**Kick-off: 2 kW AC servo motor with holding brake**

Machine builders need a motor for feed and lifting axes. Many also order single replacements online. A unit that doesn't bolt on and plug in at first try comes back to us. We plan 20,000 a year, in the middle of the market on price.

**Performance**
- 2 kW: 9.55 N m at 2,000 rpm, 28.65 N m peak, 3,000 rpm at most, with even torque at slow feed.
- Our 220 V class drive gives 11 A continuously and 34 A peak.
- The shaft carries 490 N radially at the middle of its extension and 98 N axially, for 20,000 running hours.
- With the power off, the motor holds 10 N m. The cabinet offers 24 V DC at 1 A for release, and can sag by 10%.
- The drive reads 17 bits a turn over RS-485 at 5 V, and must know the angle within the turn at switch-on.

**Interfaces**
- Flange 130 mm square, pilot 110 h7 standing out 6 mm, four 9 mm holes on a 145 mm circle. M8 screws go in from behind.
- Shaft 22 h6, ending 55 mm from the mounting face, with an 8 x 7 x 36 key and an M6 thread in the tip.
- Customers' cables have MIL-DTL-5015 plugs, shell size 20: layout 20-18 for power and brake, 20-29 for feedback.

**Limits**
- 240 mm behind the mounting face, 125 mm from shaft axis to connector tip, 12 kg.
- 0 to 40 °C, with coolant mist. Body and connectors to IP65. Buyers with oil at the shaft must be able to add a seal there.
- The feedback unit can be changed without disturbing the bearings.

We have our own winding, machining, press, paint and assembly shops, and the usual suppliers of castings, forgings, profiles, plastics, rubber, powder-metal parts, springs and fabrications.

## Design

## What the axis asks of the motor

Places are counted from the mounting face (z = 0) toward the rear. The radial load acts at z = -31.5. With bearings centred at 12 and 161, the front one carries 490 x 192.5 / 149 = 633 N and the rear one 143 N. Peak torque, the brake's torque and a hot winding are the other cases.

## Choosing the layout

| Choice | Taken | Alternative, and why it loses |
|---|---|---|
| Winding | One coil a tooth, 12 teeth, 10 poles; ends stand 9.8 mm out of the core | Coils spanning several teeth cross each other at the ends, which takes more length and copper |
| Stator ring | Whole sheets, wound by needle | Separately wound teeth hold more copper, but put 12 joints in a ring that must stay round to a running clearance of 0.5 mm |
| Brake friction | Both sides of one disc | One side holds 0.4 x 495 N x 0.040 m = 7.9 N m, under the 10 asked |
| Brake position | Between magnets and rear bearing | Behind the bearing it needs another sealed shell, over 110 mm wide |
| Body | Extrusion between two shields | Cast in one with the front, 1° of draft over 144 mm takes 2.5 mm of radius, where the wall is 4.5 mm |

## Iron, copper and magnets

The core is 75 mm long with a 74.5 mm bore. A pole gives about 14 T mm of flux (estimate). The 10 mm teeth then carry 14 / 10 = 1.4 T, and the 6.0 mm yoke 7 / 6.0 = 1.2 T, below the steel's knee near 1.5 T.

Each coil has 23 turns of 1.5 mm wire, and a phase about 0.18 ohm. Copper loss at 11 A is 3 x 11² x 0.18 = 65 W cold. I estimate 0.93 N m/A, so rated torque takes 9.55 / 0.93 = 10.3 A. At the peak the iron saturates, and the drive's whole 34 A may be needed.

Twelve teeth and ten poles cog 60 times a turn, every 6°. Two magnet rows set 3° apart oppose each other's main ripple. A tab in every rotor sheet stands 1.5° beside a pole, so turning the second stack over gives that skew with one sheet.

At 3,000 rpm a 15 g magnet pulls outward with 0.015 x 0.0345 x 314² = 51 N. Its 19 x 37.5 mm of glue sees 0.07 MPa, where structural glue bears several; a glass-fibre wrap backs it.

## Carrying the shaft

A 6206 in front is fixed by a shoulder and a retaining ring on each race. A 6204 at the rear floats against a 130 N wave spring, so the shaft can grow with heat. With axial load and preload the front bearing sees about 0.83 kN: (19.5 / 0.83)³ x 10⁶ / (3,000 x 60) = about 72,000 h.

At the 22 mm shoulder, bending is 490 x 23.5 / (π x 22³ / 32) = 11 MPa. Even the 18 mm round left beneath the keyway sees only 16 x 28,650 / (π x 18³) = 25 MPa of shear at peak torque. Tripled for notches, they combine to √(33² + 3 x 75²) = 134 MPa, under the 250 MPa or so that C45 endures.

## A brake that closes by itself

Nine springs of 55 N press an armature on the lined disc. At the lowest ordered friction, 0.40, it holds 2 x 0.40 x 495 x 0.040 = 15.8 N m. It reaches 10 N m down to about 0.25. The disc floats on a splined hub. Three spacers with shims set a gap of 0.15 to 0.2 mm. The 19 W coil should lift the armature with about 780 N when hot and 10% short of volts, and 520 N at a worn gap of 0.4 mm (estimates).

## Knowing the angle at switch-on

I buy a closed 17-bit encoder that is absolute within a turn. A flat on the shaft's stub clocks it. Three unevenly spaced spring arms stop its case from turning, so no coupling is needed. Its zero is stored after direct current has pulled the rotor to a pole.

## Shell, heat and sealing

The body is a cross, 129 mm over its flats, so the flange corners stay open and M8 heads clear the front shield's step by 0.7 mm when centred. Play in the hole can take 0.5 mm of that, so the cast step needs a tolerance to suit, or must be cut back.

The stator is shrunk in for heat flow. Its interference is 0.12 to 0.27 mm. Heating the housing to 170 °C opens the bore by 150 x 23 x 10⁻⁶ x 120 = 0.41 mm. With about a fifth of the interference taken by the stator, the wall sees 0.8 x 0.27 / 120 x 69,000 = 124 MPa, and about 140 MPa where the nearest groove leaves 4.0 mm. 6063-T6 yields at 170 MPa or more in walls up to 10 mm. A round hole about triples the stress, so the wall yields at the stator pin, with 3 x 124 = 372 MPa: a fixture must clock the stator instead, and the pin's hole be left out. Peaks at the profile's hollows, which leave 3.2 mm to the bore, and the added stretch of thin parts between thick ones are to be worked out, then tested.

O-rings seal both shields and the cover. Gaskets with metal stops seal pedestal and receptacles.

## Pieces and processes

| Pieces | Material | Process, and what it asks |
|---|---|---|
| Housing | 6063-T6 | Extruded; constant section with the screw cores in it |
| Front and rear shield | A356 | Gravity die-cast, turned; sound metal in thick flanges, 1 mm of stock |
| Encoder cover, pedestal | A380 | Pressure die-cast; thin drafted walls |
| Shaft | C45 | Turned, milled, ground between centres |
| Stator and rotor sheets | M400-50A | Progressive dies for 3 million of each a year |
| Balance rings, gasket stops | S235; 304 | Stamped |
| Tooth insulators | PBT-GF30 V0 | Moulded |
| Slot liners; separators, rating plate | PET | Drawn profile; die-cut film |
| Brake body | S235 | Turned, milled, zinc plated |
| Armature, counter plate | S235 | Stamped, ground flat |
| Brake disc; linings | C45; phenolic compound | Stamped; hot-pressed |
| Brake hub | Sintered steel | Pressed with spline and keyway |
| Spacers; springs | 11SMnPb30; spring steel | Turned, ground; coiled |
| Gaskets | NBR | Die-cut |

Bearings, magnets, encoder, wire, receptacles, seals, keys, rings and screws are bought.

## Leads to two plugs

Phase leads of 2 mm² carry 5.5 A/mm². They pass a grommet with the brake's leads and loop inside the pedestal, so the power receptacle lifts 45 mm for service. The encoder harness makes one lap round the encoder, so the cover lifts before its plug is pulled. The pedestal's bare end faces earth the receptacle's shell.

## Closing a motor whose ends don't pass the bore

Neither the front shield nor the 108 mm brake passes the stator, so one bearing must be pressed on with the rotor inside. I choose the front, because the brake's spline then meshes in plain view. The tightest fit may need 0.15 x 33 MPa x π x 30 x 16 = 7.5 kN, too much to send through the rear bearing. The rear shield's 32 mm hole therefore lets a hollow anvil carry the shaft itself.

Encoder, cover, drive key and rating plate come last. To change the encoder, remove the cover, plug and four screws, and store a new zero. Storing it needs the brake released, which would drop the load of a lifting axis. The service instructions, still to be written, must therefore have that load propped and the motor uncoupled first, which lengthens the stop.

## Check against the brief

| Target | Verdict |
|---|---|
| Torque and speed on the drive | To be tested; back-EMF at 3,000 rpm is 0.93 / 3 x 314.2 x 1.732 = 169 V between lines |
| Even torque at slow feed | To be tested |
| Shaft loads | Met: 134 MPa with notches, of about 250 MPa |
| 20,000 h | Bearing fatigue met, about 72,000 h; grease to be tested |
| Hold 10 N m | Met, 15.8 N m at friction 0.40 |
| Release at 24 V less 10% | 0.8 A met; lift to be tested |
| Feedback | Met by the bought unit |
| Flange, shaft, plugs | Sizes and layouts met as drawn; M8 head room open, and pins to be checked against customers' cables |
| 240 mm; 125 mm | Met: 216 and 111.8 mm |
| 12 kg | Met: my sum of the pieces is about 10.4 kg, and the motor is specified at that |
| IP65 body and connectors | To be tested |
| Shaft seal can be added | Met: seat for a 30 x 47 x 7 seal |
| 0 to 40 °C | Heating to be tested |
| Encoder change | Met |
| Middle price | Not costed; due before release, at 20,000 a year |

These other weak spots stay open:
- As delivered, the shaft exit has no seal and isn't IP65. The front bearing's own seals must be tested in coolant mist.
- No sensor watches the winding, so the drive's overload trip must protect it. If the heating test shows that it can't, a thermistor is needed.
- The front shield's screw holes leave a 1.9 mm wall in the step behind the flange. The spigot, not the screws, takes side load. What the casting's tolerance leaves of that wall has to be calculated.
- The winding needle, 2.8 mm wide, has only 0.3 mm a side in the lined slot mouth. If a winding trial fails, the mouth must widen.
- Under the feedback connector's flange, the gasket is clamped only about 1 mm wide at the middle of each side. The cover's opening must narrow there.

design.py (build123d, millimetres) builds the pieces and their assembly, and ends with product, the parts list, where each made piece names the folder of its shop programs. Its other words: bodies: what moves as one, the first standing still; joins: how the copies of a body hold; joints: a tree, each at 0 in the pose drawn; after: joints that move first; stops: copies that meet at the end of a range; springs: their two ends; cables: drawn only; order: each copy with the way it comes from, and how far; show: about six seconds of the product at work; stands: false if it is held, hung or bolted down; mounted: what a wall, door or bench holds; carries: the load of its use; yearly: how many are made in a year; spec: the ratings, loads, sizes and flows of such a product; drives: what moves each axis; tools: tool points with their payload; tolerances: datums, sizes and fits that matter, by piece. Part 1 of 2:

FILE: design.py
"""2 kW AC servo motor with holding brake, 130 mm flange.

The pieces are built about Z, the shaft's axis. Z is 0 at the mounting face and rises toward the encoder;
the connectors stand on +X. MOTOR lays the whole on its side. Profiles are lists of (radius, z).
"""

from math import cos, hypot, radians, sin, tan

from build123d import *


# ---- Castings and fits
STOCK, POUR_STOCK = 0.5, 1  # machining stock on pressure and on gravity die castings
ROOT_R, POUR_R = 0.8, 1.5  # their inside corners
DRAFT, CORE_DRAFT = 1.0, 2.0  # degrees
LEAD_IN = 0.5  # chamfer of bores, spigots and seats
SHIELD_PLAY, SPIGOT_PLAY, GLUE_PLAY = 0.06, 0.04, 0.02  # on the diameter, but the spigots' on the radius
BEARING_FIT, SEAT_FIT = 0.01, 0.01  # k5 journals and the J7 seat of the fixed bearing
CLEAR = {3: 3.4, 4: 4.5, 6: 6.6}  # clearance holes, ISO 273
PITCH = {3: 0.5, 4: 0.7, 6: 1.0}  # ISO 261, coarse

# ---- Places along the axis
SHAFT_TIP, SHAFT_SHOULDER, PILOT_FACE = -55, -8, -6
FLANGE_T, HOUSING_FRONT, HOUSING_REAR, PLATE_REAR, MOTOR_REAR = 11.5, 18, 162, 171, 216

FLANGE, FLANGE_R, FLANGE_EDGE = 130, 13.5, 1
MOUNT_PCD, MOUNT_D, PILOT_D = 145, 9, 110
RIM_D, STEP_D, STEP_Z, FLOOR_Z = 102, 89, -4.5, -3
COLLAR_D, BOSS_D = 66, 56
SEAL_D, SEAL_FLOOR, LIP_D = 47, 1, 42  # seat for an optional 30 x 47 x 7 lip seal, DIN 3760
HOLDER_PCD, HOLDER_ANGLES, HOLDER_M, HOLDER_DEPTH = 76, (0, 120, 240), 4, 8  # three holes for a seal holder
WEB_Z, FRONT_ROOM_D, FRONT_HUB_D, FRONT_HUB_END = 1.5, 109, 72, 31.5
RIB_T, FRONT_RIB_TOP, TAP_BOSS_D = 3, 13, 9
TIE_AT, TIE_M, TIE_L = (56.5, 38), 6, 25  # shield screws, in a pinwheel
TIE_HEAD_D, TIE_HEAD_DEPTH, TIE_THREAD = 11, 6.5, 20
LOCK_WASHERS = {4: (4.1, 7, 1.2), 6: (6.1, 9.9, 1.6)}  # DIN 7980: bore, outside, thickness
SEAL_WASHERS = {3: (3.6, 7.5, 1), 4: (4.1, 7, 1)}  # bonded seals, under the screws whose holes lead inside

# ---- Housing
BODY, ARM, ARM_R, BARREL_D, BARREL_BLEND = 129, 86, 3.5, 130, 2
BAND, GROOVE_W, GROOVE_PITCH, GROOVE_DEPTHS, GROOVE_LIP_R = 44, 3.6, 5.2, (5, 5.5, 5), 0.7
POCKET_AT, POCKET_D = (54.5, -38), 6.5  # hollows that even out the extruded wall
RAW_BORE, FRONT_BORE, STATOR_BORE, REAR_BORE = 117, 118, 120, 121
FRONT_SPIGOT_L, REAR_SPIGOT_L = 9, 7
CORD, GLAND_W, GLAND_DEPTH, GLAND_FROM_END = 2, 2.7, 1.6, 3.5  # O-ring glands, ISO 3601
POWER_Z, POWER_SEAT, POWER_SEAT_R, POWER_SEAT_X = 130, (43, 47), 5, 64.2  # milled and left bare, for the earth
OUTLET_AT, OUTLET_D, EARTH_AT, EARTH_M = (-6, 0), 14, (6.5, 7.5), 4  # on that seat
GROMMET_D, GROMMET_BORE, GROMMET_GROOVE, GROMMET_LIP, GROMMET_BARB = 17, 10, 4, 1.5, 0.7
PLATE_SIZE, PLATE_Z = (36, 44), 66  # rating plate

# ---- Bearings (bore, outside, width) and retaining rings (groove diameter, thickness, rim)
FRONT_BEARING, FRONT_BEARING_Z = (30, 62, 16), 4  # 6206
REAR_BEARING, REAR_BEARING_Z = (20, 47, 14), 154  # 6204
SEAT_CORD, SEAT_GLAND_W, SEAT_GLAND_DEPTH = 1.5, 2.1, 1.2  # an O-ring in each seat keeps the outer ring from creeping in the warm aluminium
BORE_RING = (65, 2, 5)  # DIN 472, 62 mm
SHAFT_RINGS = {30: (28.6, 1.5, 3.5), 25: (23.9, 1.2, 3), 20: (19, 1.2, 2.6)}  # DIN 471
RING_PLAY, BALL_PLAY = 0.1, 0.04
WAVES, WAVE_D, WAVE_BORE, WAVE_T, WAVE_ROOM, WAVE_PRELOAD = 4, 46.4, 38.8, 0.5, 2, 0.2

# ---- Shaft
SHAFT_D, TIP_CHAMFER, TIP_M, TIP_THREAD = 22, 0.5, 6, 20  # 22 h6
TIP_CENTRE_D = 8  # the 60 degree centre in the mouth of that thread, on which the shaft is ground
KEY_W, KEY_H, KEY_L, KEYWAY_DEPTH, KEY_ANGLE = 8, 7, 36, 4, 186  # DIN 6885 form AB
SHAFT_COLLAR_D, CORE_SEAT_D, KNURL_FIT, HUB_SEAT_D, STUB_D, STUB_Z = 38, 32, 0.06, 25, 8, 171
STUB_L, STUB_FLAT, STUB_FLAT_L, STUB_M, STUB_THREAD, CENTRE_D = 10, 3.5, 6, 3, 6.5, 4  # the flat, from the axis, clocks the encoder
TAB_W, TAB_H, TAB_PLAY, TAB_GROOVE_DEPTH = 5, 1.3, 0.05, 1.5  # a tab in each rotor sheet clocks the magnets to that flat
HUB_KEY_W, HUB_KEY_L, HUB_KEYWAY_DEPTH = 6, 12, 3.5  # DIN 6885 form A
KEY_FIT = 0.03  # both keyways are P9

# ---- Stator: 12 teeth
CORE_FRONT, CORE_L, SHEET_T = 37, 75, 0.5
SHEET_STEEL, SHEET_GRADE = "electrical steel M400-50A", "EN 10106, fully annealed, with insulating bonding varnish on both faces"
CORE_REAR, SHEETS = CORE_FRONT + CORE_L, round(CORE_L / SHEET_T)
TEETH, FIRST_TOOTH, AIR_BORE = 12, -90, 74.5
SHRINK_FIT, SHEET_BAND = 0.2, (-0.04, 0.07)  # in the H7 bore of the housing, which is heated to 170 C; the smallest sheet is still gripped at 100 C
TOOTH_W, TOOTH_FROM, TOOTH_TO, SLOT_MOUTH, SLOT_BACK, SHOE_TIP, SLOT_R = 10, 39.2, 53.4, 3.6, 8.5, 38.3, 0.75  # the mouth passes a winding needle 2.8 wide
PIN_D, PIN_L, PIN_FIT, NOTCH_W, NOTCH_DEPTH = 5, 6, 0.02, 5.1, 2  # the pin clocks the stator as it goes in
LINER_T, FILM_T = 0.5, 0.25  # slot liners; phase separators and rating plate
LINER_OVERHANG = 3  # the creepage from wire to core, IEC 60664-1
BRIDGE_H, BRIDGE_R, BRIDGE_WALL = 4, 1, 1.6
CHEEK_T, CHEEK_H, INSULATOR_D = 1.2, 9, 112
COIL_FROM, COIL_TO, COIL_BUILD = 39.9, 52.7, 5.8  # 1.5 mm wire in layers of 8, 7, 6 and 2 turns, 0.18 ohm a phase
NEEDLE_LANE = 3.6  # between the two coils of a slot: the upper layers stop short of the cheek
COIL_RELIEF = (2.2, 0.6)  # across and along the tooth: the top layer stops short of the slot's back
COIL_INSIDE, COIL_END = TOOTH_W + 2 * LINER_T, CORE_REAR + BRIDGE_H + COIL_BUILD
SPLICE_SIZE, SPLICE_R, SPLICE_TEETH = (3.6, 10, 3), 51.9, (4, 2, 1, 9)  # U, V, W and the star point

# ---- Rotor: 10 poles in two rows
POLES, SKEW, ROTOR_CORE_D = 10, 3, 66
MAGNET_W, MAGNET_T, MAGNET_EDGE, WRAP_T = 19, 3.5, 1.2, 0.25
NIB_W, NIB_H, WINDOW_D, WINDOW_PCD = 1.2, 0.8, 10, 46
BALANCE_D, BALANCE_T, BALANCE_HOLE, BALANCE_PCD = 66, 3, 6, 52  # no larger than the core, or the rings would short the magnets

# ---- Brake: spring-applied, 24 V
BRAKE_D, BRAKE_BORE, BRAKE_FACE, BRAKE_BACK, BRAKE_GAP = 108, 45, 141, 160, 0.2
BRAKE_PILOT_D, BRAKE_PILOT_DEPTH = 56, 7.5
DOWEL_D, DOWEL_L, DOWEL_WALL, DOWEL_PLAY, DOWEL_ANGLE = 4, 10, 0.8, 0.2, 120  # spring pin, ISO 8752; it clocks the brake on the rear shield
WINDOW_IN, WINDOW_OUT, WINDOW_DEPTH, POTTING_T, POTTING_TOP = 66, 90, 14, 0.5, 1
BRAKE_PCD, BRAKE_M, BRAKE_THREAD = 99, 4, 10
POST_ANGLES, BRAKE_MOUNT_ANGLES = (15, 135, 255), (60, 180, 300)
SPRING_ANGLES = [a + step for a in POST_ANGLES for step in (30, 60, 90)]
SPRING_D, SPRING_WIRE, SPRING_COILS, SPRING_FREE, SPRING_L, SPRING_POCKET = 6, 1, 8, 18.4, 13, 6.3  # 55 N each
ARMATURE_T, COUNTER_T, COUNTER_D, COUNTER_BORE, CARRIER_T, LINING_T, DISC_D, LINING_BORE = 4, 3, 110, 69, 2, 1.5, 89, 71  # the disc runs clear of spacers and shims
LINING_GRADE = "asbestos-free phenolic friction compound for holding brakes, static friction 0.40 to 0.50 on steel, dry, to 200 C"
POST_D, POST_BORE, POST_PLAY, SHIM = 7, 4.1, 0.3, (4, 8, 0.3)  # the shims, DIN 988, are picked for an air gap of 0.15 to 0.2
BRAKE_LEAD_D, BRAKE_LEAD_Z = 4, 149  # the flying leads leave the coil on the connector side
SPLINE_TEETH, SPLINE_MODULE, SPLINE_ADDENDUM, SPLINE_ANGLE, SPLINE_PLAY = 16, 2.5, 1.5, 20, 0.1
HUB_Z, HUB_L, HUB_PLAY, HUB_KEYWAY_PLAY, HUB_KEYWAY_TOP, HUB_KEYWAY_R = 126, 14, 0.03, 0.06, 15.3, 0.25
ARMATURE_Z = BRAKE_FACE - BRAKE_GAP - ARMATURE_T
CARRIER_Z = ARMATURE_Z - LINING_T - CARRIER_T
COUNTER_Z = CARRIER_Z - LINING_T - COUNTER_T
POST_L = BRAKE_FACE - COUNTER_Z - COUNTER_T - SHIM[2]

# ---- Rear shield
PLATE, PLATE_EDGE = 130, 1.5
TIE_RECESS_W, TIE_RECESS_DEPTH = 16, 3  # the screws stand on lowered corners
REAR_ROOM_D, REAR_WEB_Z, REAR_HUB_END, PAD_D = 112, 167, 153, 11
REAR_HOLE_D = 32  # it lets a press sleeve and circlip pliers reach the bearing's inner ring
COVER_SEAT, ENCODER_SEAT, REAR_TOP = 171.5, 173.5, 175
COVER_PILOT_D, REAR_BOSS_D = 76, 46
COVER_RING, COVER_CORD, COVER_GLAND_W, COVER_GLAND_DEPTH = 78, 1.5, 2.1, 1.15
BRAKE_HEAD_D, BRAKE_HEAD_DEPTH = 7.5, 5.5

# ---- Encoder cover
CUP_D, CUP_WALL, FINS, FIN_H, FIN_FLANK, FIN_TIP_R, FIN_BLEND = 79, 2.5, 30, 2, 20, 0.7, 1.8  # at the rear end
COVER_FLANGE_D, COVER_FLANGE_T, COVER_PCD, COVER_M, COVER_THREAD = 108, 4, 94, 4, 7.2
BLOCK_W, BLOCK_X, SIGNAL_Z, SIGNAL_THREAD, CORED_LEAD = 40, 47, 192.5, 7.5, 8.5

# ---- Receptacles, MIL-DTL-5015 shell size 20, with pedestal and gaskets
SHELL_FLANGE, SHELL_FLANGE_T, SHELL_HOLES, SHELL_M = 38.1, 3, 29.4, 3
SHELL_D, SHELL_L, SHELL_BORE, SHELL_BACK_D, SHELL_BACK_L, CUP_L = 31.75, 18, 26, 28, 6, 5
GASKET, GASKET_T, GASKET_SET, PORT_D, STOP_D, STOP_BORE = 40, 1, 0.8, 30, 5.5, 3.2
PEDESTAL, PEDESTAL_H, PEDESTAL_WALL, PEDESTAL_R, PEDESTAL_BOSS = 41, 25, 2.5, 4, 6.5
POWER_X = POWER_SEAT_X + PEDESTAL_H + 2 * GASKET_SET
SIGNAL_X = BLOCK_X + GASKET_SET
LUG_D, LUG_T, LUG_REACH, LUG_BARREL = 8, 0.8, 12, 4  # DIN 46234, 4-2.5

# ---- Encoder: a closed unit that rides on the shaft's stub; three spring arms keep it from turning
ENCODER_D, ENCODER_FRONT, ENCODER_END, ENCODER_HUB_D, ENCODER_WEB = 48, 176.5, 205, 12, 4.5
FOOT_D, FOOT_W, FOOT_T, FOOT_KNEE_D, FOOT_PCD, FOOT_M, FOOT_THREAD = 71, 9, 0.4, 53, 63, 3, 6.5
FOOT_ANGLES = (0, 130, 230)  # unevenly spaced, so that it goes on one way only
FOOT_WASHER = (3.2, 7, 0.6)  # DIN 6796, as it sits pressed flat; its spring keeps the preload of the short screw
HEADER_X, HEADER_SIZE, PLUG_SIZE, PLUG_SINK, PLUG_GRIP = 21, (4.1, 9.5, 4.3), (5.7, 7.5, 3), 3.1, 0.04  # JST GH, 5 ways


# ---------------------------------------------------------------- sketches and places
def lean(height, angle=DRAFT):
    return height * tan(radians(angle))


def polar(radius, angle):
    return radius * cos(radians(angle)), radius * sin(radians(angle))


def turn(point, angle):
    x, y = polar(1, angle)
    return point[0] * x - point[1] * y, point[0] * y + point[1] * x


def circle_of(pcd, angles):
    return [polar(pcd / 2, a) for a in angles]


ON_FLOOR = (Align.CENTER, Align.CENTER, Align.MIN)
DIAGONALS = (45, 135, 225, 315)
TIES = [turn(TIE_AT, a) for a in range(0, 360, 90)]
POCKETS = [turn(POCKET_AT, a) for a in range(0, 360, 90)]
SHELL_SCREWS = [(x * SHELL_HOLES / 2, y * SHELL_HOLES / 2) for x, y in ((1, 1), (-1, 1), (-1, -1), (1, -1))]
POWER_PINS = {**{pin: polar(8.5, 45 * k) for k, pin in enumerate("HABCDEFG")}, "I": (0, 0)}
SIGNAL_PINS = {**{pin: polar(9.5, 360 / 11 * k) for k, pin in enumerate("ABCDEFGHJKL")},
               **{pin: polar(4.8, 72 * k) for k, pin in enumerate("MNPRS")}, "T": (0, 0)}


def half_section(profile):
    with BuildSketch(Plane.XZ) as section:
        Polygon(*profile, align=None)
    return section.sketch


def rectangle_of(r0, r1, z0, z1):
    return [(r0, z0), (r1, z0), (r1, z1), (r0, z1)]


def annulus(outside, bore, z=0):
    with BuildSketch(Plane.XY.offset(z)) as ring:
        Circle(outside / 2)
        Circle(bore / 2, mode=Mode.SUBTRACT)
    return ring.sketch


def discs(places, d, z):
    with BuildSketch(Plane.XY.offset(z)) as spots:
        with Locations(*places):
            Circle(d / 2)
    return spots.sketch


def cross(size, z):
    """The body's outline: four arms round a barrel, which leave the corners free for the mounting bolts."""
    grow = size - BODY
    with BuildSketch(Plane.XY.offset(z)) as outline:
        Circle((BARREL_D + grow) / 2)
        Rectangle(STATOR_BORE, STATOR_BORE, mode=Mode.INTERSECT)
        for angle in (0, 90):
            RectangleRounded(size, ARM + grow, ARM_R + grow / 2, rotation=angle)
        fillet([v for v in outline.vertices() if abs(hypot(v.X, v.Y) - (BARREL_D + grow) / 2) < 0.01], BARREL_BLEND)
    return outline.sketch


def ribs(inner, outer, angles, z):
    with BuildSketch(Plane.XY.offset(z)) as bars:
        for angle in angles:
            with Locations(polar((inner + outer) / 2, angle)):
                Rectangle(outer - inner, RIB_T, rotation=angle)
    return bars.sketch


def seat_gland(bearing, z):
    """Root radius and both flanks of the O-ring's groove round the middle of a bearing."""
    middle = z + bearing[2] / 2
    return bearing[1] / 2 + SEAT_GLAND_DEPTH, middle - SEAT_GLAND_W / 2, middle + SEAT_GLAND_W / 2


def circles(builder, *corners):
    """The edges round the axis that pass through these corners of a profile."""
    return [edge for edge in builder.edges().filter_by(GeomType.CIRCLE)
            if any(hypot(edge.radius - r, edge.arc_center.Z - z) < 0.01 for r, z in corners)]


def tap_drill(m, thread):
    """A blind tapped hole, its mouth at z = 0 and its point toward +z."""
    core, depth = (m - PITCH[m]) / 2, drill_depth(m, thread)
    return [(0, 0), (m / 2, 0), (m / 2, thread), (core, thread), (core, depth), (0, depth + core * tan(radians(20)))]


def drill_depth(m, thread):
    return thread + 3 * PITCH[m]


def tapped_hole(m, thread):
    with BuildPart(mode=Mode.PRIVATE) as hole:
        revolve(half_section(tap_drill(m, thread)), Axis.Z)
    return hole.part


def facing_front(places, z):
    return [Location((x, y, z), (180, 0, 0)) for x, y in places]


def facing_rear(places, z):
    return [Location((x, y, z)) for x, y in places]


def side_plane(x, z):
    """A seat on the connector side: its normal is +X, and its own x runs toward the rear."""
    return Plane((x, 0, z), x_dir=(0, 0, 1), z_dir=(1, 0, 0))


# ---------------------------------------------------------------- front shield
FRONT_SEAT_R = (FRONT_BEARING[1] - SEAT_FIT) / 2
FRONT_RING_Z = FRONT_BEARING_Z + FRONT_BEARING[2]
FRONT_SPIGOT_R, FRONT_SPIGOT_END = (FRONT_BORE - SHIELD_PLAY) / 2, HOUSING_FRONT + FRONT_SPIGOT_L
FRONT_GLAND_Z = FRONT_SPIGOT_END - GLAND_FROM_END
RELIEF_R, RELIEF = FRONT_SEAT_R - 4, 0.5  # keeps the shoulder off the bearing's seal
PILOT_TURNED = [(PILOT_D / 2 - LEAD_IN, PILOT_FACE), (PILOT_D / 2, PILOT_FACE + LEAD_IN), (PILOT_D / 2, 0)]
SEAL_SEAT_TURNED = [(SEAL_D / 2 + LEAD_IN, PILOT_FACE), (SEAL_D / 2, PILOT_FACE + LEAD_IN), (SEAL_D / 2, SEAL_FLOOR), (LIP_D / 2, SEAL_FLOOR)]
FRONT_SEAT_TURNED = [(FRONT_SEAT_R + LEAD_IN, FRONT_HUB_END), (FRONT_SEAT_R, FRONT_HUB_END - LEAD_IN), (FRONT_SEAT_R, FRONT_BEARING_Z),
                     (RELIEF_R, FRONT_BEARING_Z), (RELIEF_R - RELIEF, FRONT_BEARING_Z - RELIEF), (LIP_D / 2, FRONT_BEARING_Z - RELIEF), (LIP_D / 2, SEAL_FLOOR)]
FRONT_SPIGOT_TURNED = [(FRONT_SPIGOT_R - LEAD_IN, FRONT_SPIGOT_END), (FRONT_SPIGOT_R, FRONT_SPIGOT_END - LEAD_IN), (FRONT_SPIGOT_R, HOUSING_FRONT)]
FRONT_GLAND = (FRONT_BORE / 2 - GLAND_DEPTH, FRONT_GLAND_Z - GLAND_W / 2, FRONT_GLAND_Z + GLAND_W / 2)
BORE_RING_GROOVE = (BORE_RING[0] / 2, FRONT_RING_Z, FRONT_RING_Z + BORE_RING[1] + RING_PLAY)
FRONT_SEAT_GLAND = seat_gland(FRONT_BEARING, FRONT_BEARING_Z)


def front_shield_casting():
    parting, rim = -POUR_STOCK, HOUSING_FRONT + POUR_STOCK
    step, deep = lean(STEP_Z - PILOT_FACE, 8), lean(FRONT_HUB_END - WEB_Z, CORE_DRAFT)
    pilot, spigot = PILOT_D / 2 + POUR_STOCK, FRONT_SPIGOT_R + POUR_STOCK + step
    seal, lip, seat, floor = SEAL_D / 2 - POUR_STOCK, LIP_D / 2 - POUR_STOCK, FRONT_SEAT_R - POUR_STOCK, FRONT_BEARING_Z + POUR_STOCK
    with BuildPart() as shield:
        with BuildSketch(Plane.XY.offset(parting)):
            RectangleRounded(FLANGE, FLANGE, FLANGE_R)
        extrude(amount=FLANGE_T - parting, taper=DRAFT)
        fillet(shield.edges().group_by(Axis.Z)[-1], FLANGE_EDGE)
        extrude(cross(FLANGE, parting), rim - parting, taper=DRAFT)
        # pilot with its stepped recess and boss
        recess = [(RIM_D / 2 - step, STEP_Z), (STEP_D / 2 - step, FLOOR_Z), (COLLAR_D / 2 + step, FLOOR_Z), (BOSS_D / 2 + step, STEP_Z)]
        revolve(half_section([
            (0, parting), (pilot + step, parting), (pilot, PILOT_FACE), (RIM_D / 2, PILOT_FACE), recess[0], (STEP_D / 2, STEP_Z), recess[1],
            recess[2], (COLLAR_D / 2, STEP_Z), recess[3], (BOSS_D / 2, PILOT_FACE), (0, PILOT_FACE)]), Axis.Z)
        fillet(circles(shield, *recess), ROOT_R)
        # spigot, and the room for the end windings round the bearing hub
        extrude(discs([(0, 0)], 2 * spigot, rim), FRONT_SPIGOT_END - rim, taper=CORE_DRAFT)
        extrude(discs([(0, 0)], FRONT_HUB_D + 2 * deep, FRONT_SPIGOT_END), FRONT_HUB_END - FRONT_SPIGOT_END)
        web = [(FRONT_HUB_D / 2 + deep, WEB_Z), (FRONT_ROOM_D / 2, WEB_Z)]
        revolve(half_section([*web, (FRONT_ROOM_D / 2 + deep, FRONT_HUB_END), (FRONT_HUB_D / 2, FRONT_HUB_END)]), Axis.Z, mode=Mode.SUBTRACT)
        # cored bore
        floors = [(seal - step, SEAL_FLOOR - POUR_STOCK), (seat - deep / 2, floor)]
        revolve(half_section([(0, PILOT_FACE), (seal, PILOT_FACE), floors[0], (lip - step, SEAL_FLOOR - POUR_STOCK), (lip, floor), floors[1],
                              (seat, FRONT_HUB_END), (0, FRONT_HUB_END)]), Axis.Z, mode=Mode.SUBTRACT)
        fillet(circles(shield, *web, *floors, (pilot + step, parting), (spigot, rim)), POUR_R)
        extrude(ribs(FRONT_HUB_D / 2 - 1, FRONT_ROOM_D / 2 + 2, range(0, 360, 60), WEB_Z), FRONT_RIB_TOP - WEB_Z, taper=CORE_DRAFT)
        extrude(discs(circle_of(HOLDER_PCD, HOLDER_ANGLES), TAP_BOSS_D, WEB_Z), FRONT_RIB_TOP - WEB_Z, taper=CORE_DRAFT)
    return shield.part


def make_front_shield():
    with BuildPart() as shield:
        add(front_shield_casting())
        for cut in ([*PILOT_TURNED, (FLANGE, 0), (FLANGE, PILOT_FACE)],
                    [*SEAL_SEAT_TURNED, (0, SEAL_FLOOR), (0, PILOT_FACE)],
                    [*FRONT_SEAT_TURNED, (0, SEAL_FLOOR), (0, FRONT_HUB_END)],
                    [*FRONT_SPIGOT_TURNED, (FLANGE, HOUSING_FRONT), (FLANGE, FRONT_SPIGOT_END)],
                    rectangle_of(FRONT_GLAND[0], FRONT_BORE, *FRONT_GLAND[1:]), rectangle_of(0, *BORE_RING_GROOVE), rectangle_of(0, *FRONT_SEAT_GLAND)):
            revolve(half_section(cut), Axis.Z, mode=Mode.SUBTRACT)
        extrude(discs(circle_of(MOUNT_PCD, DIAGONALS), MOUNT_D, 0), FLANGE_T, mode=Mode.SUBTRACT)
        with Locations(*facing_front(TIES, 0)):
            CounterBoreHole(CLEAR[TIE_M] / 2, TIE_HEAD_D / 2, TIE_HEAD_DEPTH, HOUSING_FRONT)
        with Locations(*facing_rear(circle_of(HOLDER_PCD, HOLDER_ANGLES), FLOOR_Z)):
            add(tapped_hole(HOLDER_M, HOLDER_DEPTH), mode=Mode.SUBTRACT)
    return shield.part


# ---------------------------------------------------------------- housing
HOUSING_TURNED = [(REAR_BORE / 2 + LEAD_IN, HOUSING_REAR), (REAR_BORE / 2, HOUSING_REAR - 2 * LEAD_IN), (REAR_BORE / 2, CORE_REAR + 3),
                  (STATOR_BORE / 2, CORE_REAR + 1), (STATOR_BORE / 2, CORE_FRONT), (FRONT_BORE / 2, CORE_FRONT),
                  (FRONT_BORE / 2, HOUSING_FRONT + 2 * LEAD_IN), (FRONT_BORE / 2 + LEAD_IN, HOUSING_FRONT)]


def housing_section():
    with BuildSketch() as section:
        add(cross(BODY, 0))
        for k, depth in enumerate(GROOVE_DEPTHS):
            offset_y = BAND / 2 + GROOVE_W / 2 + k * GROOVE_PITCH
            with PolarLocations(BODY / 2, 4):
                with Locations((0, offset_y), (0, -offset_y)):
                    SlotOverall(2 * depth, GROOVE_W, mode=Mode.SUBTRACT)
        flats = [(max(abs(v.X), abs(v.Y)), min(abs(v.X), abs(v.Y)), v) for v in section.vertices()]
        fillet([v for out, along, v in flats if out > BODY / 2 - 0.01 and along < ARM / 2 - ARM_R - 1], GROOVE_LIP_R)
        Circle(RAW_BORE / 2, mode=Mode.SUBTRACT)
        with Locations(*TIES):
            Circle((TIE_M - PITCH[TIE_M]) / 2, mode=Mode.SUBTRACT)
        with Locations(*POCKETS):
            Circle(POCKET_D / 2, mode=Mode.SUBTRACT)
    return section.sketch


def make_housing():
    with BuildPart() as housing:
        extrude(Pos(Z=HOUSING_FRONT) * housing_section(), HOUSING_REAR - HOUSING_FRONT)
        revolve(half_section([*HOUSING_TURNED, (0, HOUSING_FRONT), (0, HOUSING_REAR)]), Axis.Z, mode=Mode.SUBTRACT)
        extrude(discs(TIES, TIE_M, HOUSING_FRONT), TIE_THREAD, mode=Mode.SUBTRACT)
        extrude(discs(TIES, TIE_M, HOUSING_REAR), -TIE_THREAD, mode=Mode.SUBTRACT)
        with BuildSketch(side_plane(POWER_SEAT_X, POWER_Z)):
            RectangleRounded(*POWER_SEAT, POWER_SEAT_R)
        extrude(amount=BODY / 2 - POWER_SEAT_X, mode=Mode.SUBTRACT)
        with BuildSketch(side_plane(BODY / 2, POWER_Z)):
            with Locations(*SHELL_SCREWS):
                Circle(SHELL_M / 2)
            with Locations(OUTLET_AT):
                Circle(OUTLET_D / 2)
            with Locations(EARTH_AT):
                Circle(EARTH_M / 2)
            with Locations((PLATE_Z - POWER_Z, 0)):
                Circle((PIN_D - PIN_FIT) / 2)
        extrude(amount=-BODY / 4, mode=Mode.SUBTRACT)
    return housing.part


# ---------------------------------------------------------------- rear shield
REAR_SEAT_R = (REAR_BEARING[1] + BEARING_FIT) / 2
REAR_FLOOR = REAR_BEARING_Z + REAR_BEARING[2] + WAVE_ROOM
REAR_SPIGOT_R, REAR_SPIGOT_END = (REAR_BORE - SHIELD_PLAY) / 2, HOUSING_REAR - REAR_SPIGOT_L
REAR_GLAND_Z = REAR_SPIGOT_END + GLAND_FROM_END
REAR_HUB_R, BRAKE_SEAT_R = (BRAKE_PILOT_D - 2 * SPIGOT_PLAY) / 2, BRAKE_D / 2 + 1
COVER_PILOT_R, REAR_BOSS_R = (COVER_PILOT_D - 2 * SPIGOT_PLAY) / 2, REAR_BOSS_D / 2
REAR_SPIGOT_TURNED = [(REAR_SPIGOT_R - LEAD_IN, REAR_SPIGOT_END), (REAR_SPIGOT_R, REAR_SPIGOT_END + LEAD_IN), (REAR_SPIGOT_R, HOUSING_REAR)]
REAR_SEAT_TURNED = [(REAR_SEAT_R + LEAD_IN, REAR_HUB_END), (REAR_SEAT_R, REAR_HUB_END + LEAD_IN), (REAR_SEAT_R, REAR_FLOOR),
                    (REAR_HOLE_D / 2, REAR_FLOOR), (REAR_HOLE_D / 2, REAR_TOP)]
REAR_STEPS_TURNED = [(REAR_BOSS_R - LEAD_IN, REAR_TOP), (REAR_BOSS_R, REAR_TOP - LEAD_IN), (REAR_BOSS_R, ENCODER_SEAT),
                     (COVER_PILOT_R - LEAD_IN, ENCODER_SEAT), (COVER_PILOT_R, ENCODER_SEAT - LEAD_IN), (COVER_PILOT_R, COVER_SEAT)]
REAR_GLAND = (REAR_BORE / 2 - GLAND_DEPTH, REAR_GLAND_Z - GLAND_W / 2, REAR_GLAND_Z + GLAND_W / 2)
REAR_SEAT_GLAND = seat_gland(REAR_BEARING, REAR_BEARING_Z)
DOWEL_AT, DOWEL_HOLE_DEPTH, TIE_SEAT = polar(BRAKE_PCD / 2, DOWEL_ANGLE), DOWEL_L / 2 + 1, PLATE_REAR - TIE_RECESS_DEPTH


def rear_shield_casting():
    parting, pad = HOUSING_REAR - POUR_STOCK, BRAKE_BACK - POUR_STOCK
    step, deep = lean(2, 6), lean(REAR_WEB_Z - REAR_HUB_END, CORE_DRAFT)
    hub, seat, spigot, hole = REAR_HUB_R + POUR_STOCK, REAR_SEAT_R - POUR_STOCK, REAR_SPIGOT_R + POUR_STOCK + step, REAR_HOLE_D / 2 - POUR_STOCK
    with BuildPart() as shield:
        extrude(cross(PLATE, parting), PLATE_REAR - parting, taper=DRAFT)
        fillet(shield.edges().group_by(Axis.Z)[-1], PLATE_EDGE)
        # seats of the cover and the encoder
        revolve(half_section([
            (0, PLATE_REAR), (COVER_FLANGE_D / 2 + POUR_STOCK, PLATE_REAR), (COVER_FLANGE_D / 2, COVER_SEAT + POUR_STOCK),
            (COVER_PILOT_R + POUR_STOCK + step, COVER_SEAT + POUR_STOCK), (COVER_PILOT_R + POUR_STOCK, ENCODER_SEAT + POUR_STOCK),
            (REAR_BOSS_R + POUR_STOCK + step, ENCODER_SEAT + POUR_STOCK), (REAR_BOSS_R + POUR_STOCK, REAR_TOP), (0, REAR_TOP)]), Axis.Z)
        # spigot and bearing hub, with the room between them
        extrude(discs([(0, 0)], 2 * spigot, parting), REAR_SPIGOT_END - parting, taper=CORE_DRAFT)
        extrude(discs([(0, 0)], 2 * hub + 1, REAR_SPIGOT_END), REAR_HUB_END - REAR_SPIGOT_END)
        web = [(REAR_ROOM_D / 2 - deep, REAR_WEB_Z), (hub + deep, REAR_WEB_Z)]
        revolve(half_section([(hub, REAR_HUB_END), (REAR_ROOM_D / 2, REAR_HUB_END), *web]), Axis.Z, mode=Mode.SUBTRACT)
        # cored bore
        floor = (seat - deep, REAR_FLOOR - POUR_STOCK)
        revolve(half_section([(0, REAR_HUB_END), (seat, REAR_HUB_END), floor, (hole, floor[1]), (hole - step, REAR_TOP), (0, REAR_TOP)]), Axis.Z, mode=Mode.SUBTRACT)
        fillet(circles(shield, *web, floor, (spigot, parting)), POUR_R)
        extrude(ribs(hub - 1, REAR_ROOM_D / 2 + 1, range(0, 360, 60), REAR_WEB_Z), HOUSING_REAR - REAR_WEB_Z, taper=CORE_DRAFT)
        with BuildSketch(Plane.XY.offset(REAR_WEB_Z)):
            for angle in (*BRAKE_MOUNT_ANGLES, DOWEL_ANGLE):
                with Locations(polar((BRAKE_PCD + PAD_D / 2) / 2, angle)):
                    SlotCenterToCenter(PAD_D / 2, PAD_D, rotation=angle)
        extrude(amount=pad - REAR_WEB_Z, taper=CORE_DRAFT)
        extrude(discs(circle_of(COVER_PCD, DIAGONALS) + circle_of(FOOT_PCD, FOOT_ANGLES), TAP_BOSS_D, REAR_WEB_Z), BRAKE_BACK + STOCK - REAR_WEB_Z, taper=CORE_DRAFT)
    return shield.part


def make_rear_shield():
    with BuildPart() as shield:
        add(rear_shield_casting())
        for cut in ([*REAR_SPIGOT_TURNED, (PLATE, HOUSING_REAR), (PLATE, REAR_SPIGOT_END)],
                    [*REAR_SEAT_TURNED, (0, REAR_TOP), (0, REAR_HUB_END)],
                    [*REAR_STEPS_TURNED, (PLATE, COVER_SEAT), (PLATE, REAR_TOP)],
                    # pilot and pads for the brake
                    [(REAR_HUB_R - LEAD_IN, REAR_HUB_END), (REAR_HUB_R, REAR_HUB_END + LEAD_IN), (REAR_HUB_R, BRAKE_BACK),
                     (BRAKE_SEAT_R, BRAKE_BACK), (BRAKE_SEAT_R, REAR_HUB_END)],
                    rectangle_of(REAR_GLAND[0], REAR_BORE, *REAR_GLAND[1:]), rectangle_of(0, *REAR_SEAT_GLAND),
                    rectangle_of(COVER_RING / 2, COVER_RING / 2 + COVER_GLAND_W, COVER_SEAT - COVER_GLAND_DEPTH, COVER_SEAT)):
            revolve(half_section(cut), Axis.Z, mode=Mode.SUBTRACT)
        extrude(discs(TIES, CLEAR[TIE_M], HOUSING_REAR), PLATE_REAR - HOUSING_REAR, mode=Mode.SUBTRACT)
        with BuildSketch(Plane.XY.offset(TIE_SEAT)):
            with PolarLocations(0, len(TIES)):
                with Locations((TIE_AT[0] + TIE_RECESS_W / 2, TIE_AT[1])):
                    SlotCenterToCenter(TIE_RECESS_W, TIE_RECESS_W)
        extrude(amount=TIE_RECESS_DEPTH, mode=Mode.SUBTRACT)
        with Locations(*facing_front([DOWEL_AT], BRAKE_BACK)):
            CounterSinkHole((DOWEL_D + DOWEL_PLAY) / 2, (DOWEL_D + DOWEL_PLAY) / 2 + LEAD_IN, DOWEL_HOLE_DEPTH, 90)
        with Locations(*facing_rear(circle_of(BRAKE_PCD, BRAKE_MOUNT_ANGLES), COVER_SEAT)):
            CounterBoreHole(CLEAR[BRAKE_M] / 2, BRAKE_HEAD_D / 2, BRAKE_HEAD_DEPTH, COVER_SEAT - BRAKE_BACK)
        with Locations(*facing_front(circle_of(COVER_PCD, DIAGONALS), COVER_SEAT)):
            add(tapped_hole(COVER_M, COVER_THREAD), mode=Mode.SUBTRACT)
        with Locations(*facing_front(circle_of(FOOT_PCD, FOOT_ANGLES), ENCODER_SEAT)):
            add(tapped_hole(FOOT_M, FOOT_THREAD), mode=Mode.SUBTRACT)
    return shield.part


# ---------------------------------------------------------------- encoder cover and pedestal
COVER_MOUTH_TURNED = [(COVER_PILOT_D / 2 + 0.3, COVER_SEAT), (COVER_PILOT_D / 2, COVER_SEAT + 0.3), (COVER_PILOT_D / 2, ENCODER_SEAT + 1)]


def cover_room():
    parting, inside, roof = COVER_SEAT - STOCK, CUP_D / 2 - CUP_WALL, MOTOR_REAR - CUP_WALL
    with BuildPart() as room:
        with BuildSketch(Plane.XZ) as section:
            Polygon((0, parting), (inside + lean(roof - parting), parting), (inside, roof), (0, roof), align=None)
            fillet(section.vertices().group_by(Axis.Y)[-1].sort_by(Axis.X)[-1], CUP_WALL / 2)
        revolve(axis=Axis.Z)
    return room.part


def cup_outline():
    """Tapered fins with round tips, blended into the cup; five are left out for the receptacle."""
    cup = CUP_D / 2
    apex, sunk = cup + FIN_H + FIN_TIP_R / sin(radians(FIN_FLANK)) - FIN_TIP_R, cup - 1
    with BuildSketch(mode=Mode.PRIVATE) as fin:
        Polygon((sunk, -lean(apex - sunk, FIN_FLANK)), (apex, 0), (sunk, lean(apex - sunk, FIN_FLANK)), align=None)
        fillet(fin.vertices().sort_by(Axis.X)[-1], FIN_TIP_R)
    with BuildSketch(Plane.XY.offset(MOTOR_REAR)) as outline:
        Circle(cup)
        with PolarLocations(0, FINS - 5, 3 * 360 / FINS, 360 - 5 * 360 / FINS):
            add(fin.sketch)
        fillet([v for v in outline.vertices() if abs(hypot(v.X, v.Y) - cup) < 0.01 and abs(v.Y) > 0.01], FIN_BLEND)
    return outline.sketch


def encoder_cover_casting():
    parting, base = COVER_SEAT - STOCK, COVER_SEAT + COVER_FLANGE_T
    with BuildPart() as cover:
        extrude(discs([(0, 0)], COVER_FLANGE_D, parting), base - parting, taper=2 * DRAFT)
        extrude(cup_outline(), base - MOTOR_REAR, taper=-DRAFT)
        fillet([edge for edge in cover.edges().filter_by_position(Axis.Z, base - 0.01, base + 0.01)
                if hypot((edge @ 0).X, (edge @ 0).Y) < COVER_PCD / 2], ROOT_R)
        # block for the signal receptacle
        with BuildSketch(Plane.YZ.offset(CUP_D / 4)):
            top = SIGNAL_Z + BLOCK_W / 2
            side = BLOCK_W / 2 + lean(top - parting)
            Polygon((-side, parting), (side, parting), (BLOCK_W / 2, top), (-BLOCK_W / 2, top), align=None)
        extrude(amount=BLOCK_X + STOCK - CUP_D / 4)
        split(bisect_by=Plane.YZ.offset(BLOCK_X + STOCK), keep=Keep.BOTTOM)
        add(cover_room(), mode=Mode.SUBTRACT)
        port = Plane((BLOCK_X + STOCK, 0, SIGNAL_Z), x_dir=(0, 0, 1), z_dir=(-1, 0, 0))
        loft([port * port_outline(0), port * port_outline(BLOCK_X - CUP_D / 3)], ruled=True, mode=Mode.SUBTRACT)
        extrude(port * discs(SHELL_SCREWS, SHELL_M - PITCH[SHELL_M], 0), CORED_LEAD, taper=CORE_DRAFT, mode=Mode.SUBTRACT)
    return cover.part


def make_encoder_cover():
    with BuildPart() as cover:
        add(encoder_cover_casting())
        revolve(half_section([*COVER_MOUTH_TURNED, (0, ENCODER_SEAT + 1), (0, PLATE_REAR - 1), (FLANGE, PLATE_REAR - 1), (FLANGE, COVER_SEAT)]), Axis.Z, mode=Mode.SUBTRACT)
        extrude(discs(circle_of(COVER_PCD, DIAGONALS), CLEAR[COVER_M], COVER_SEAT), COVER_FLANGE_T, mode=Mode.SUBTRACT)
        with BuildSketch(side_plane(BLOCK_X, SIGNAL_Z)):
            Rectangle(2 * BLOCK_W, 2 * BLOCK_W)
        extrude(amount=2 * STOCK, mode=Mode.SUBTRACT)
        with Locations(*[side_plane(BLOCK_X, SIGNAL_Z).location * place for place in facing_front(SHELL_SCREWS, 0)]):
            add(tapped_hole(SHELL_M, SIGNAL_THREAD), mode=Mode.SUBTRACT)
    return cover.part


def port_outline(z):
    """The hollow between the four screw bosses of a receptacle, z deep in its core."""
    inset = lean(z, 1.5 * DRAFT)
    width, corner = PEDESTAL - 2 * (PEDESTAL_WALL + inset), PEDESTAL - SHELL_HOLES + PEDESTAL_BOSS + 2 * inset
    with BuildSketch(Plane.XY.offset(z)) as room:
        Rectangle(width, width)
        with GridLocations(PEDESTAL, PEDESTAL, 2, 2):
            RectangleRounded(corner, corner, PEDESTAL_BOSS / 2 + inset, mode=Mode.SUBTRACT)
        fillet([v for v in room.vertices() if max(abs(v.X), abs(v.Y)) > width / 2 - 0.01], 2 - inset)
    return room.sketch


def pedestal_casting():
    height = PEDESTAL_H + 2 * STOCK
    with BuildPart() as pedestal:
        with BuildSketch(Plane.XY.offset(-STOCK)):
            RectangleRounded(PEDESTAL, PEDESTAL, PEDESTAL_R)
        extrude(amount=height, taper=DRAFT)
        loft([port_outline(-STOCK), port_outline(PEDESTAL_H + STOCK)], ruled=True, mode=Mode.SUBTRACT)
        extrude(discs(SHELL_SCREWS, CLEAR[SHELL_M] + 2 * lean(height), -STOCK), height, taper=DRAFT, mode=Mode.SUBTRACT)
    return pedestal.part


def make_pedestal():
    """Both ends are faced and left bare: through the gasket stops they earth the pedestal and the receptacle's shell."""
    with BuildPart() as pedestal:
        add(pedestal_casting())
        split(bisect_by=Plane.XY, keep=Keep.TOP)
        split(bisect_by=Plane.XY.offset(PEDESTAL_H), keep=Keep.BOTTOM)
    return pedestal.part


def make_gasket():
    with BuildPart() as gasket:
        with BuildSketch():
            RectangleRounded(GASKET, GASKET, PEDESTAL_R)
            Circle(PORT_D / 2, mode=Mode.SUBTRACT)
            with Locations(*SHELL_SCREWS):
                Circle(STOP_D / 2, mode=Mode.SUBTRACT)
        extrude(amount=GASKET_T)
    return gasket.part


def make_gasket_stop():
    """It lies in the gasket, so that the screw clamps metal on metal and the rubber is squeezed by a fifth."""
    with BuildPart() as stop:
        extrude(annulus(STOP_D, STOP_BORE), GASKET_SET)
    return stop.part


def make_rating_plate():
    with BuildPart() as plate:
        with BuildSketch():
            RectangleRounded(PLATE_SIZE[1], PLATE_SIZE[0], 2)
        extrude(amount=FILM_T)
    return plate.part


# ---------------------------------------------------------------- shaft and rotor
FRONT_JOURNAL_R, REAR_JOURNAL_R = (FRONT_BEARING[0] + BEARING_FIT) / 2, (REAR_BEARING[0] + BEARING_FIT) / 2
CORE_SEAT_R, STUB_R = (CORE_SEAT_D + KNURL_FIT) / 2, (STUB_D - GLUE_PLAY) / 2
COLLAR_REAR, SHAFT_END = CORE_FRONT - BALANCE_T, STUB_Z + STUB_L
RING_PLACES = {30: FRONT_BEARING_Z - SHAFT_RINGS[30][1], 25: HUB_Z + HUB_L, 20: REAR_BEARING_Z + REAR_BEARING[2]}
SHAFT_GROOVES = [(SHAFT_RINGS[d][0] / 2, z - RING_PLAY * (z < CORE_FRONT), z + SHAFT_RINGS[d][1] + RING_PLAY * (z > CORE_FRONT)) for d, z in RING_PLACES.items()]
SHAFT_FRONT_TURNED = [(SHAFT_D / 2 - TIP_CHAMFER, SHAFT_TIP), (SHAFT_D / 2, SHAFT_TIP + TIP_CHAMFER), (SHAFT_D / 2, SHAFT_SHOULDER),
                      (FRONT_JOURNAL_R - LEAD_IN, SHAFT_SHOULDER), (FRONT_JOURNAL_R, SHAFT_SHOULDER + 2 * LEAD_IN), (FRONT_JOURNAL_R, FRONT_RING_Z),
                      (SHAFT_COLLAR_D / 2 - LEAD_IN, FRONT_RING_Z), (SHAFT_COLLAR_D / 2, FRONT_RING_Z + LEAD_IN), (SHAFT_COLLAR_D / 2, COLLAR_REAR)]
SHAFT_REAR_TURNED = [(STUB_R - LEAD_IN, SHAFT_END), (STUB_R, SHAFT_END - LEAD_IN), (STUB_R, STUB_Z),
                     (REAR_JOURNAL_R - 0.3, STUB_Z), (REAR_JOURNAL_R, STUB_Z - 0.3), (REAR_JOURNAL_R, REAR_BEARING_Z),
                     (HUB_SEAT_D / 2 - LEAD_IN, REAR_BEARING_Z), (HUB_SEAT_D / 2, REAR_BEARING_Z - LEAD_IN), (HUB_SEAT_D / 2, HUB_Z),
                     (CORE_SEAT_R - LEAD_IN, HUB_Z), (CORE_SEAT_R, HUB_Z - 2 * LEAD_IN), (CORE_SEAT_R, COLLAR_REAR)]
KEYWAY_FLOOR, HUB_KEYWAY_FLOOR, HUB_KEY_Z = SHAFT_D / 2 - KEYWAY_DEPTH, HUB_SEAT_D / 2 - HUB_KEYWAY_DEPTH, HUB_Z + HUB_L / 2

TAB_GROOVE_FLOOR, TAB_GROOVE_END = CORE_SEAT_D / 2 - TAB_GROOVE_DEPTH, CORE_FRONT - TAB_W / 2


def make_shaft():
    with BuildPart() as shaft:
        revolve(half_section([(0, SHAFT_TIP), *SHAFT_FRONT_TURNED, *reversed(SHAFT_REAR_TURNED), (0, SHAFT_END)]), Axis.Z)
        for root, start, end in SHAFT_GROOVES:
            revolve(half_section(rectangle_of(root, SHAFT_COLLAR_D, start, end)), Axis.Z, mode=Mode.SUBTRACT)
        with Locations((0, 0, SHAFT_TIP)):
            add(tapped_hole(TIP_M, TIP_THREAD), mode=Mode.SUBTRACT)
        with BuildSketch(side_plane(KEYWAY_FLOOR, SHAFT_TIP)):
            SlotOverall(2 * KEY_L, KEY_W - KEY_FIT)
        with BuildSketch(side_plane(HUB_KEYWAY_FLOOR, HUB_KEY_Z)):
            SlotOverall(HUB_KEY_L, HUB_KEY_W - KEY_FIT)
        extrude(amount=KEY_H, mode=Mode.SUBTRACT)
        with BuildSketch(side_plane(TAB_GROOVE_FLOOR, HUB_Z)):
            SlotOverall(2 * (HUB_Z - TAB_GROOVE_END), TAB_W)
        with BuildSketch(side_plane(STUB_FLAT, SHAFT_END)):
            Rectangle(2 * STUB_FLAT_L, STUB_D)
        extrude(amount=STUB_D, mode=Mode.SUBTRACT)
        with Locations(*facing_front([(0, 0)], SHAFT_END)):
            add(tapped_hole(STUB_M, STUB_THREAD), mode=Mode.SUBTRACT)
        for end, d, inward in ((SHAFT_TIP, TIP_CENTRE_D, 1), (SHAFT_END, CENTRE_D, -1)):
            revolve(half_section([(0, end), (d / 2, end), (0, end + inward * lean(d / 2, 60))]), Axis.Z, mode=Mode.SUBTRACT)
    return shaft.part


ROTOR_WINDOWS = circle_of(WINDOW_PCD, [SKEW / 2 + 360 / POLES * k for k in range(POLES)])


def rotor_bore():
    with BuildSketch() as bore:
        Circle(CORE_SEAT_D / 2)
        with Locations((CORE_SEAT_D / 2, 0)):
            RectangleRounded(2 * TAB_H, TAB_W - TAB_PLAY, 0.3, mode=Mode.SUBTRACT)
    return bore.sketch


def rotor_sheet_outline():
    """The poles stand half the skew beside the tab, so that the second stack, turned over, is skewed against the first."""
    bore = rotor_bore()
    with BuildSketch() as sheet:
        Circle(ROTOR_CORE_D / 2)
        with PolarLocations(ROTOR_CORE_D / 2, POLES, SKEW / 2 + 180 / POLES):
            Rectangle(2 * NIB_H, NIB_W)
        add(bore, mode=Mode.SUBTRACT)
        with Locations(*ROTOR_WINDOWS):
            Circle(WINDOW_D / 2, mode=Mode.SUBTRACT)
    return sheet.sketch


def make_rotor_sheet():
    with BuildPart() as sheet:
        extrude(rotor_sheet_outline(), SHEET_T)
    return sheet.part


def make_balance_ring():
    with BuildPart() as ring:
        extrude(annulus(BALANCE_D, CORE_SEAT_D), BALANCE_T)
        with PolarLocations(BALANCE_PCD / 2, POLES):
            Hole(BALANCE_HOLE / 2)
    return ring.part


MAGNET_FOOT, MAGNET_CROWN = ((ROTOR_CORE_D ** 2 - MAGNET_W ** 2) / 4) ** 0.5, ROTOR_CORE_D / 2 + MAGNET_T
CROWN_RISE = MAGNET_CROWN - MAGNET_FOOT - MAGNET_EDGE
CROWN_R = (MAGNET_W ** 2 / 4 + CROWN_RISE ** 2) / (2 * CROWN_RISE)


def make_magnet():
    foot, edge, side = MAGNET_FOOT, MAGNET_FOOT + MAGNET_EDGE, MAGNET_W / 2
    with BuildPart() as magnet:
        with BuildSketch():
            with BuildLine():
                ThreePointArc((foot, -side), (ROTOR_CORE_D / 2, 0), (foot, side))
                Line((foot, side), (edge, side))
                ThreePointArc((edge, side), (MAGNET_CROWN, 0), (edge, -side))
                Line((edge, -side), (foot, -side))
            make_face()
        extrude(amount=CORE_L / 2)
    return magnet.part


def make_magnet_wrap():
    """Tape, drawn tight from crown to crown of one row."""
    with BuildPart() as wrap:
        for radius, mode in ((CROWN_R + WRAP_T, Mode.ADD), (CROWN_R, Mode.SUBTRACT)):
            with BuildSketch():
                RegularPolygon(MAGNET_CROWN - CROWN_R, POLES)
                offset(amount=radius)
            extrude(amount=CORE_L / 2, mode=mode)
    return wrap.part


# ---------------------------------------------------------------- stator
HALF_PITCH = 180 / TEETH


def slot_corners():
    """One slot, lying along +X, from one side of its mouth round to the other."""
    tooth = [(TOOTH_FROM, TOOTH_W / 2), (TOOTH_TO, TOOTH_W / 2), (TOOTH_TO, SLOT_BACK)]
    side = [(SHOE_TIP, -SLOT_MOUTH / 2), *[turn(corner, -HALF_PITCH) for corner in tooth]]
    return [*side, *[(x, -y) for x, y in reversed(side)]]


def slot_outline():
    mouth = AIR_BORE / 2 - 1
    with BuildSketch() as slot:
        Polygon((mouth, -SLOT_MOUTH / 2), *slot_corners(), (mouth, SLOT_MOUTH / 2), align=None)
        fillet([v for v in slot.vertices() if v.X > SHOE_TIP + 0.1], SLOT_R)
    return slot.sketch


def notch_outline():
    with BuildSketch() as notch:
        with Locations((STATOR_BORE / 2, 0)):
            RectangleRounded(2 * NOTCH_DEPTH, NOTCH_W, 0.3)
    return notch.sketch


def stator_sheet_outline():
    slot, notch = slot_outline(), notch_outline()
    with BuildSketch() as sheet:
        add(annulus(STATOR_BORE + SHRINK_FIT, AIR_BORE))
        add(notch, mode=Mode.SUBTRACT)
        with PolarLocations(0, TEETH, HALF_PITCH):
            add(slot, mode=Mode.SUBTRACT)
    return sheet.sketch


def make_stator_sheet():
    with BuildPart() as sheet:
        extrude(stator_sheet_outline(), SHEET_T)
    return sheet.part


LINER_L = CORE_L + 2 * LINER_OVERHANG
SEPARATOR_FOLD, SEPARATOR_LEG = 41, 12  # the fold fills the needle's lane, and is wider than the lined mouth


def liner_path():
    with BuildLine() as path:
        FilletPolyline(*slot_corners(), radius=SLOT_R)
    return path.wire()


def separator_path():
    """The outer face of a U whose legs lie on the two coils of a slot."""
    fold, end, half = SEPARATOR_FOLD, SEPARATOR_FOLD + SEPARATOR_LEG, NEEDLE_LANE / 2
    with BuildLine() as path:
        Line((end, half), (fold, half))
        ThreePointArc((fold, half), (fold - half, 0), (fold, -half))
        Line((fold, -half), (end, -half))
    return path.wire()


def folded_film(path, thickness):
    """Film that lies inside a path which bends to the left."""
    with BuildPart() as film:
        with BuildSketch():
            with BuildLine():
                add(path)
                offset(amount=thickness, side=Side.LEFT)
            make_face()
        extrude(amount=LINER_L, dir=(0, 0, 1))
    return film.part


def make_slot_liner():
    """One piece lines the slot from lip to lip, and stands out of the core at both ends."""
    return folded_film(liner_path(), LINER_T)


def make_phase_separator():
    """It parts the two coils of a slot, and shuts its mouth."""
    return folded_film(separator_path(), FILM_T)


def bridge_hollow():
    with BuildPart() as hollow:
        with BuildSketch():
            with Locations(((COIL_FROM + TOOTH_TO) / 2, 0)):
                RectangleRounded(TOOTH_TO - COIL_FROM - 1, TOOTH_W - 2 * BRIDGE_WALL, BRIDGE_R)
        extrude(amount=BRIDGE_H - BRIDGE_WALL, taper=CORE_DRAFT)
    return hollow.part


def make_tooth_insulator():
    """A ring behind the slots, with a hollow bridge and a cheek on the end of each tooth; the liners stand up between the bridges."""
    backs = [turn((TOOTH_TO, side * SLOT_BACK), 360 / TEETH * k) for k in range(TEETH) for side in (-1, 1)]
    inner, outer, hollow = COIL_FROM - CHEEK_T / 2, TOOTH_TO + CHEEK_T / 2, bridge_hollow()
    with BuildPart(mode=Mode.PRIVATE) as arm:
        with BuildSketch(Plane.YZ.offset(inner)) as bridge:
            Rectangle(TOOTH_W, BRIDGE_H, align=(Align.CENTER, Align.MIN))
            fillet(bridge.vertices().group_by(Axis.Y)[-1], BRIDGE_R)
        extrude(amount=outer - inner)
        with BuildSketch():
            with Locations((inner, 0)):
                Rectangle(CHEEK_T, TOOTH_W)
        extrude(amount=CHEEK_H, taper=DRAFT)
        add(hollow, mode=Mode.SUBTRACT)
    with BuildPart() as ring:
        extrude(discs([(0, 0)], INSULATOR_D, 0), CHEEK_H, taper=DRAFT)
        with BuildSketch(Plane.XY.offset(CHEEK_H)):
            Polygon(*backs, align=None)
            offset(amount=lean(CHEEK_H), kind=Kind.INTERSECTION)
        extrude(amount=-CHEEK_H, taper=DRAFT, mode=Mode.SUBTRACT)
        with PolarLocations(0, TEETH):
            add(arm.part)
    return ring.part


def coil_build(radius):
    """The coil grows outward along the needle's lane, up to its full build."""
    return min(lean(radius, HALF_PITCH) - NEEDLE_LANE / 2 / cos(radians(HALF_PITCH)) - COIL_INSIDE / 2, COIL_BUILD)


def make_coil():
    length, taper = CORE_L + 2 * BRIDGE_H, COIL_BUILD - coil_build(COIL_FROM)
    with BuildPart() as coil:
        with BuildSketch(Plane.YZ.offset(COIL_FROM)):
            RectangleRounded(COIL_INSIDE + 2 * COIL_BUILD, length + 2 * COIL_BUILD, BRIDGE_R + COIL_BUILD)
            RectangleRounded(COIL_INSIDE, length, BRIDGE_R, mode=Mode.SUBTRACT)
        extrude(amount=COIL_TO - COIL_FROM)
        inner_end = coil.faces().sort_by(Axis.X)[0]
        chamfer(inner_end.outer_wire().edges(), taper, taper / tan(radians(HALF_PITCH)), reference=inner_end)
        outer_end = coil.faces().sort_by(Axis.X)[-1]
        chamfer(outer_end.outer_wire().edges(), *COIL_RELIEF, reference=outer_end)
    return coil.part


def make_splice():
    with BuildPart() as splice:
        Box(*SPLICE_SIZE, align=ON_FLOOR)
        fillet(splice.edges().filter_by(Axis.Y), 0.8)
    return splice.part


# ---------------------------------------------------------------- brake
SPRING_FLOOR = ARMATURE_Z + ARMATURE_T + SPRING_L
BRAKE_LEAD_PLANE, BRAKE_STEP = side_plane(WINDOW_OUT / 2 - POTTING_T, BRAKE_LEAD_Z), BRAKE_BACK - BRAKE_PILOT_DEPTH


def make_brake_body():
    with BuildPart() as body:
        extrude(annulus(BRAKE_D, BRAKE_BORE, BRAKE_FACE), BRAKE_BACK - BRAKE_FACE)
        extrude(discs([(0, 0)], BRAKE_PILOT_D, BRAKE_STEP), BRAKE_PILOT_DEPTH, mode=Mode.SUBTRACT)
        chamfer(body.edges().group_by(Axis.Z)[-1], LEAD_IN)
        extrude(annulus(WINDOW_OUT, WINDOW_IN, BRAKE_FACE), WINDOW_DEPTH, mode=Mode.SUBTRACT)
        extrude(discs(circle_of(BRAKE_PCD, SPRING_ANGLES), SPRING_POCKET, BRAKE_FACE), SPRING_FLOOR - BRAKE_FACE, mode=Mode.SUBTRACT)
        with Locations(*facing_rear(circle_of(BRAKE_PCD, POST_ANGLES), BRAKE_FACE), *facing_front(circle_of(BRAKE_PCD, BRAKE_MOUNT_ANGLES), BRAKE_BACK)):
            add(tapped_hole(BRAKE_M, BRAKE_THREAD), mode=Mode.SUBTRACT)
        with Locations((*DOWEL_AT, BRAKE_BACK)):
            Hole(DOWEL_D / 2, DOWEL_L / 2)
        extrude(BRAKE_LEAD_PLANE * discs([(0, 0)], BRAKE_LEAD_D, 0), BRAKE_D / 4, mode=Mode.SUBTRACT)
    return body.part


def make_brake_coil():
    with BuildPart() as coil:
        extrude(annulus(WINDOW_OUT - 2 * POTTING_T, WINDOW_IN + 2 * POTTING_T, BRAKE_FACE + POTTING_TOP), WINDOW_DEPTH - POTTING_TOP)
    return coil.part


def make_brake_potting():
    with BuildPart() as resin:
        extrude(annulus(WINDOW_OUT, WINDOW_IN, BRAKE_FACE + POTTING_T), WINDOW_DEPTH - POTTING_T)
        extrude(annulus(WINDOW_OUT - 2 * POTTING_T, WINDOW_IN + 2 * POTTING_T, BRAKE_FACE + POTTING_TOP), WINDOW_DEPTH, mode=Mode.SUBTRACT)
        extrude(BRAKE_LEAD_PLANE * discs([(0, 0)], BRAKE_LEAD_D, -POTTING_T), BRAKE_D / 4, mode=Mode.SUBTRACT)
    return resin.part


def make_lead_sleeve():
    with BuildPart() as sleeve:
        extrude(annulus(BRAKE_LEAD_D - GLUE_PLAY, BRAKE_LEAD_D - 1), (BRAKE_D - WINDOW_OUT) / 2 + POTTING_T)
    return sleeve.part


def armature_outline():
    with BuildSketch() as plate:
        add(annulus(BRAKE_D, BRAKE_BORE))
        with PolarLocations(BRAKE_PCD / 2 + POST_D / 2, len(POST_ANGLES), POST_ANGLES[0]):
            SlotCenterToCenter(POST_D, POST_D + POST_PLAY, mode=Mode.SUBTRACT)
        fillet([v for v in plate.vertices() if hypot(v.X, v.Y) > BRAKE_D / 2 - 0.01 and abs(v.Y) > 0.01], ARMATURE_T / 2)
    return plate.sketch


def make_brake_armature():
    with BuildPart() as armature:
        extrude(armature_outline(), ARMATURE_T)
    return armature.part
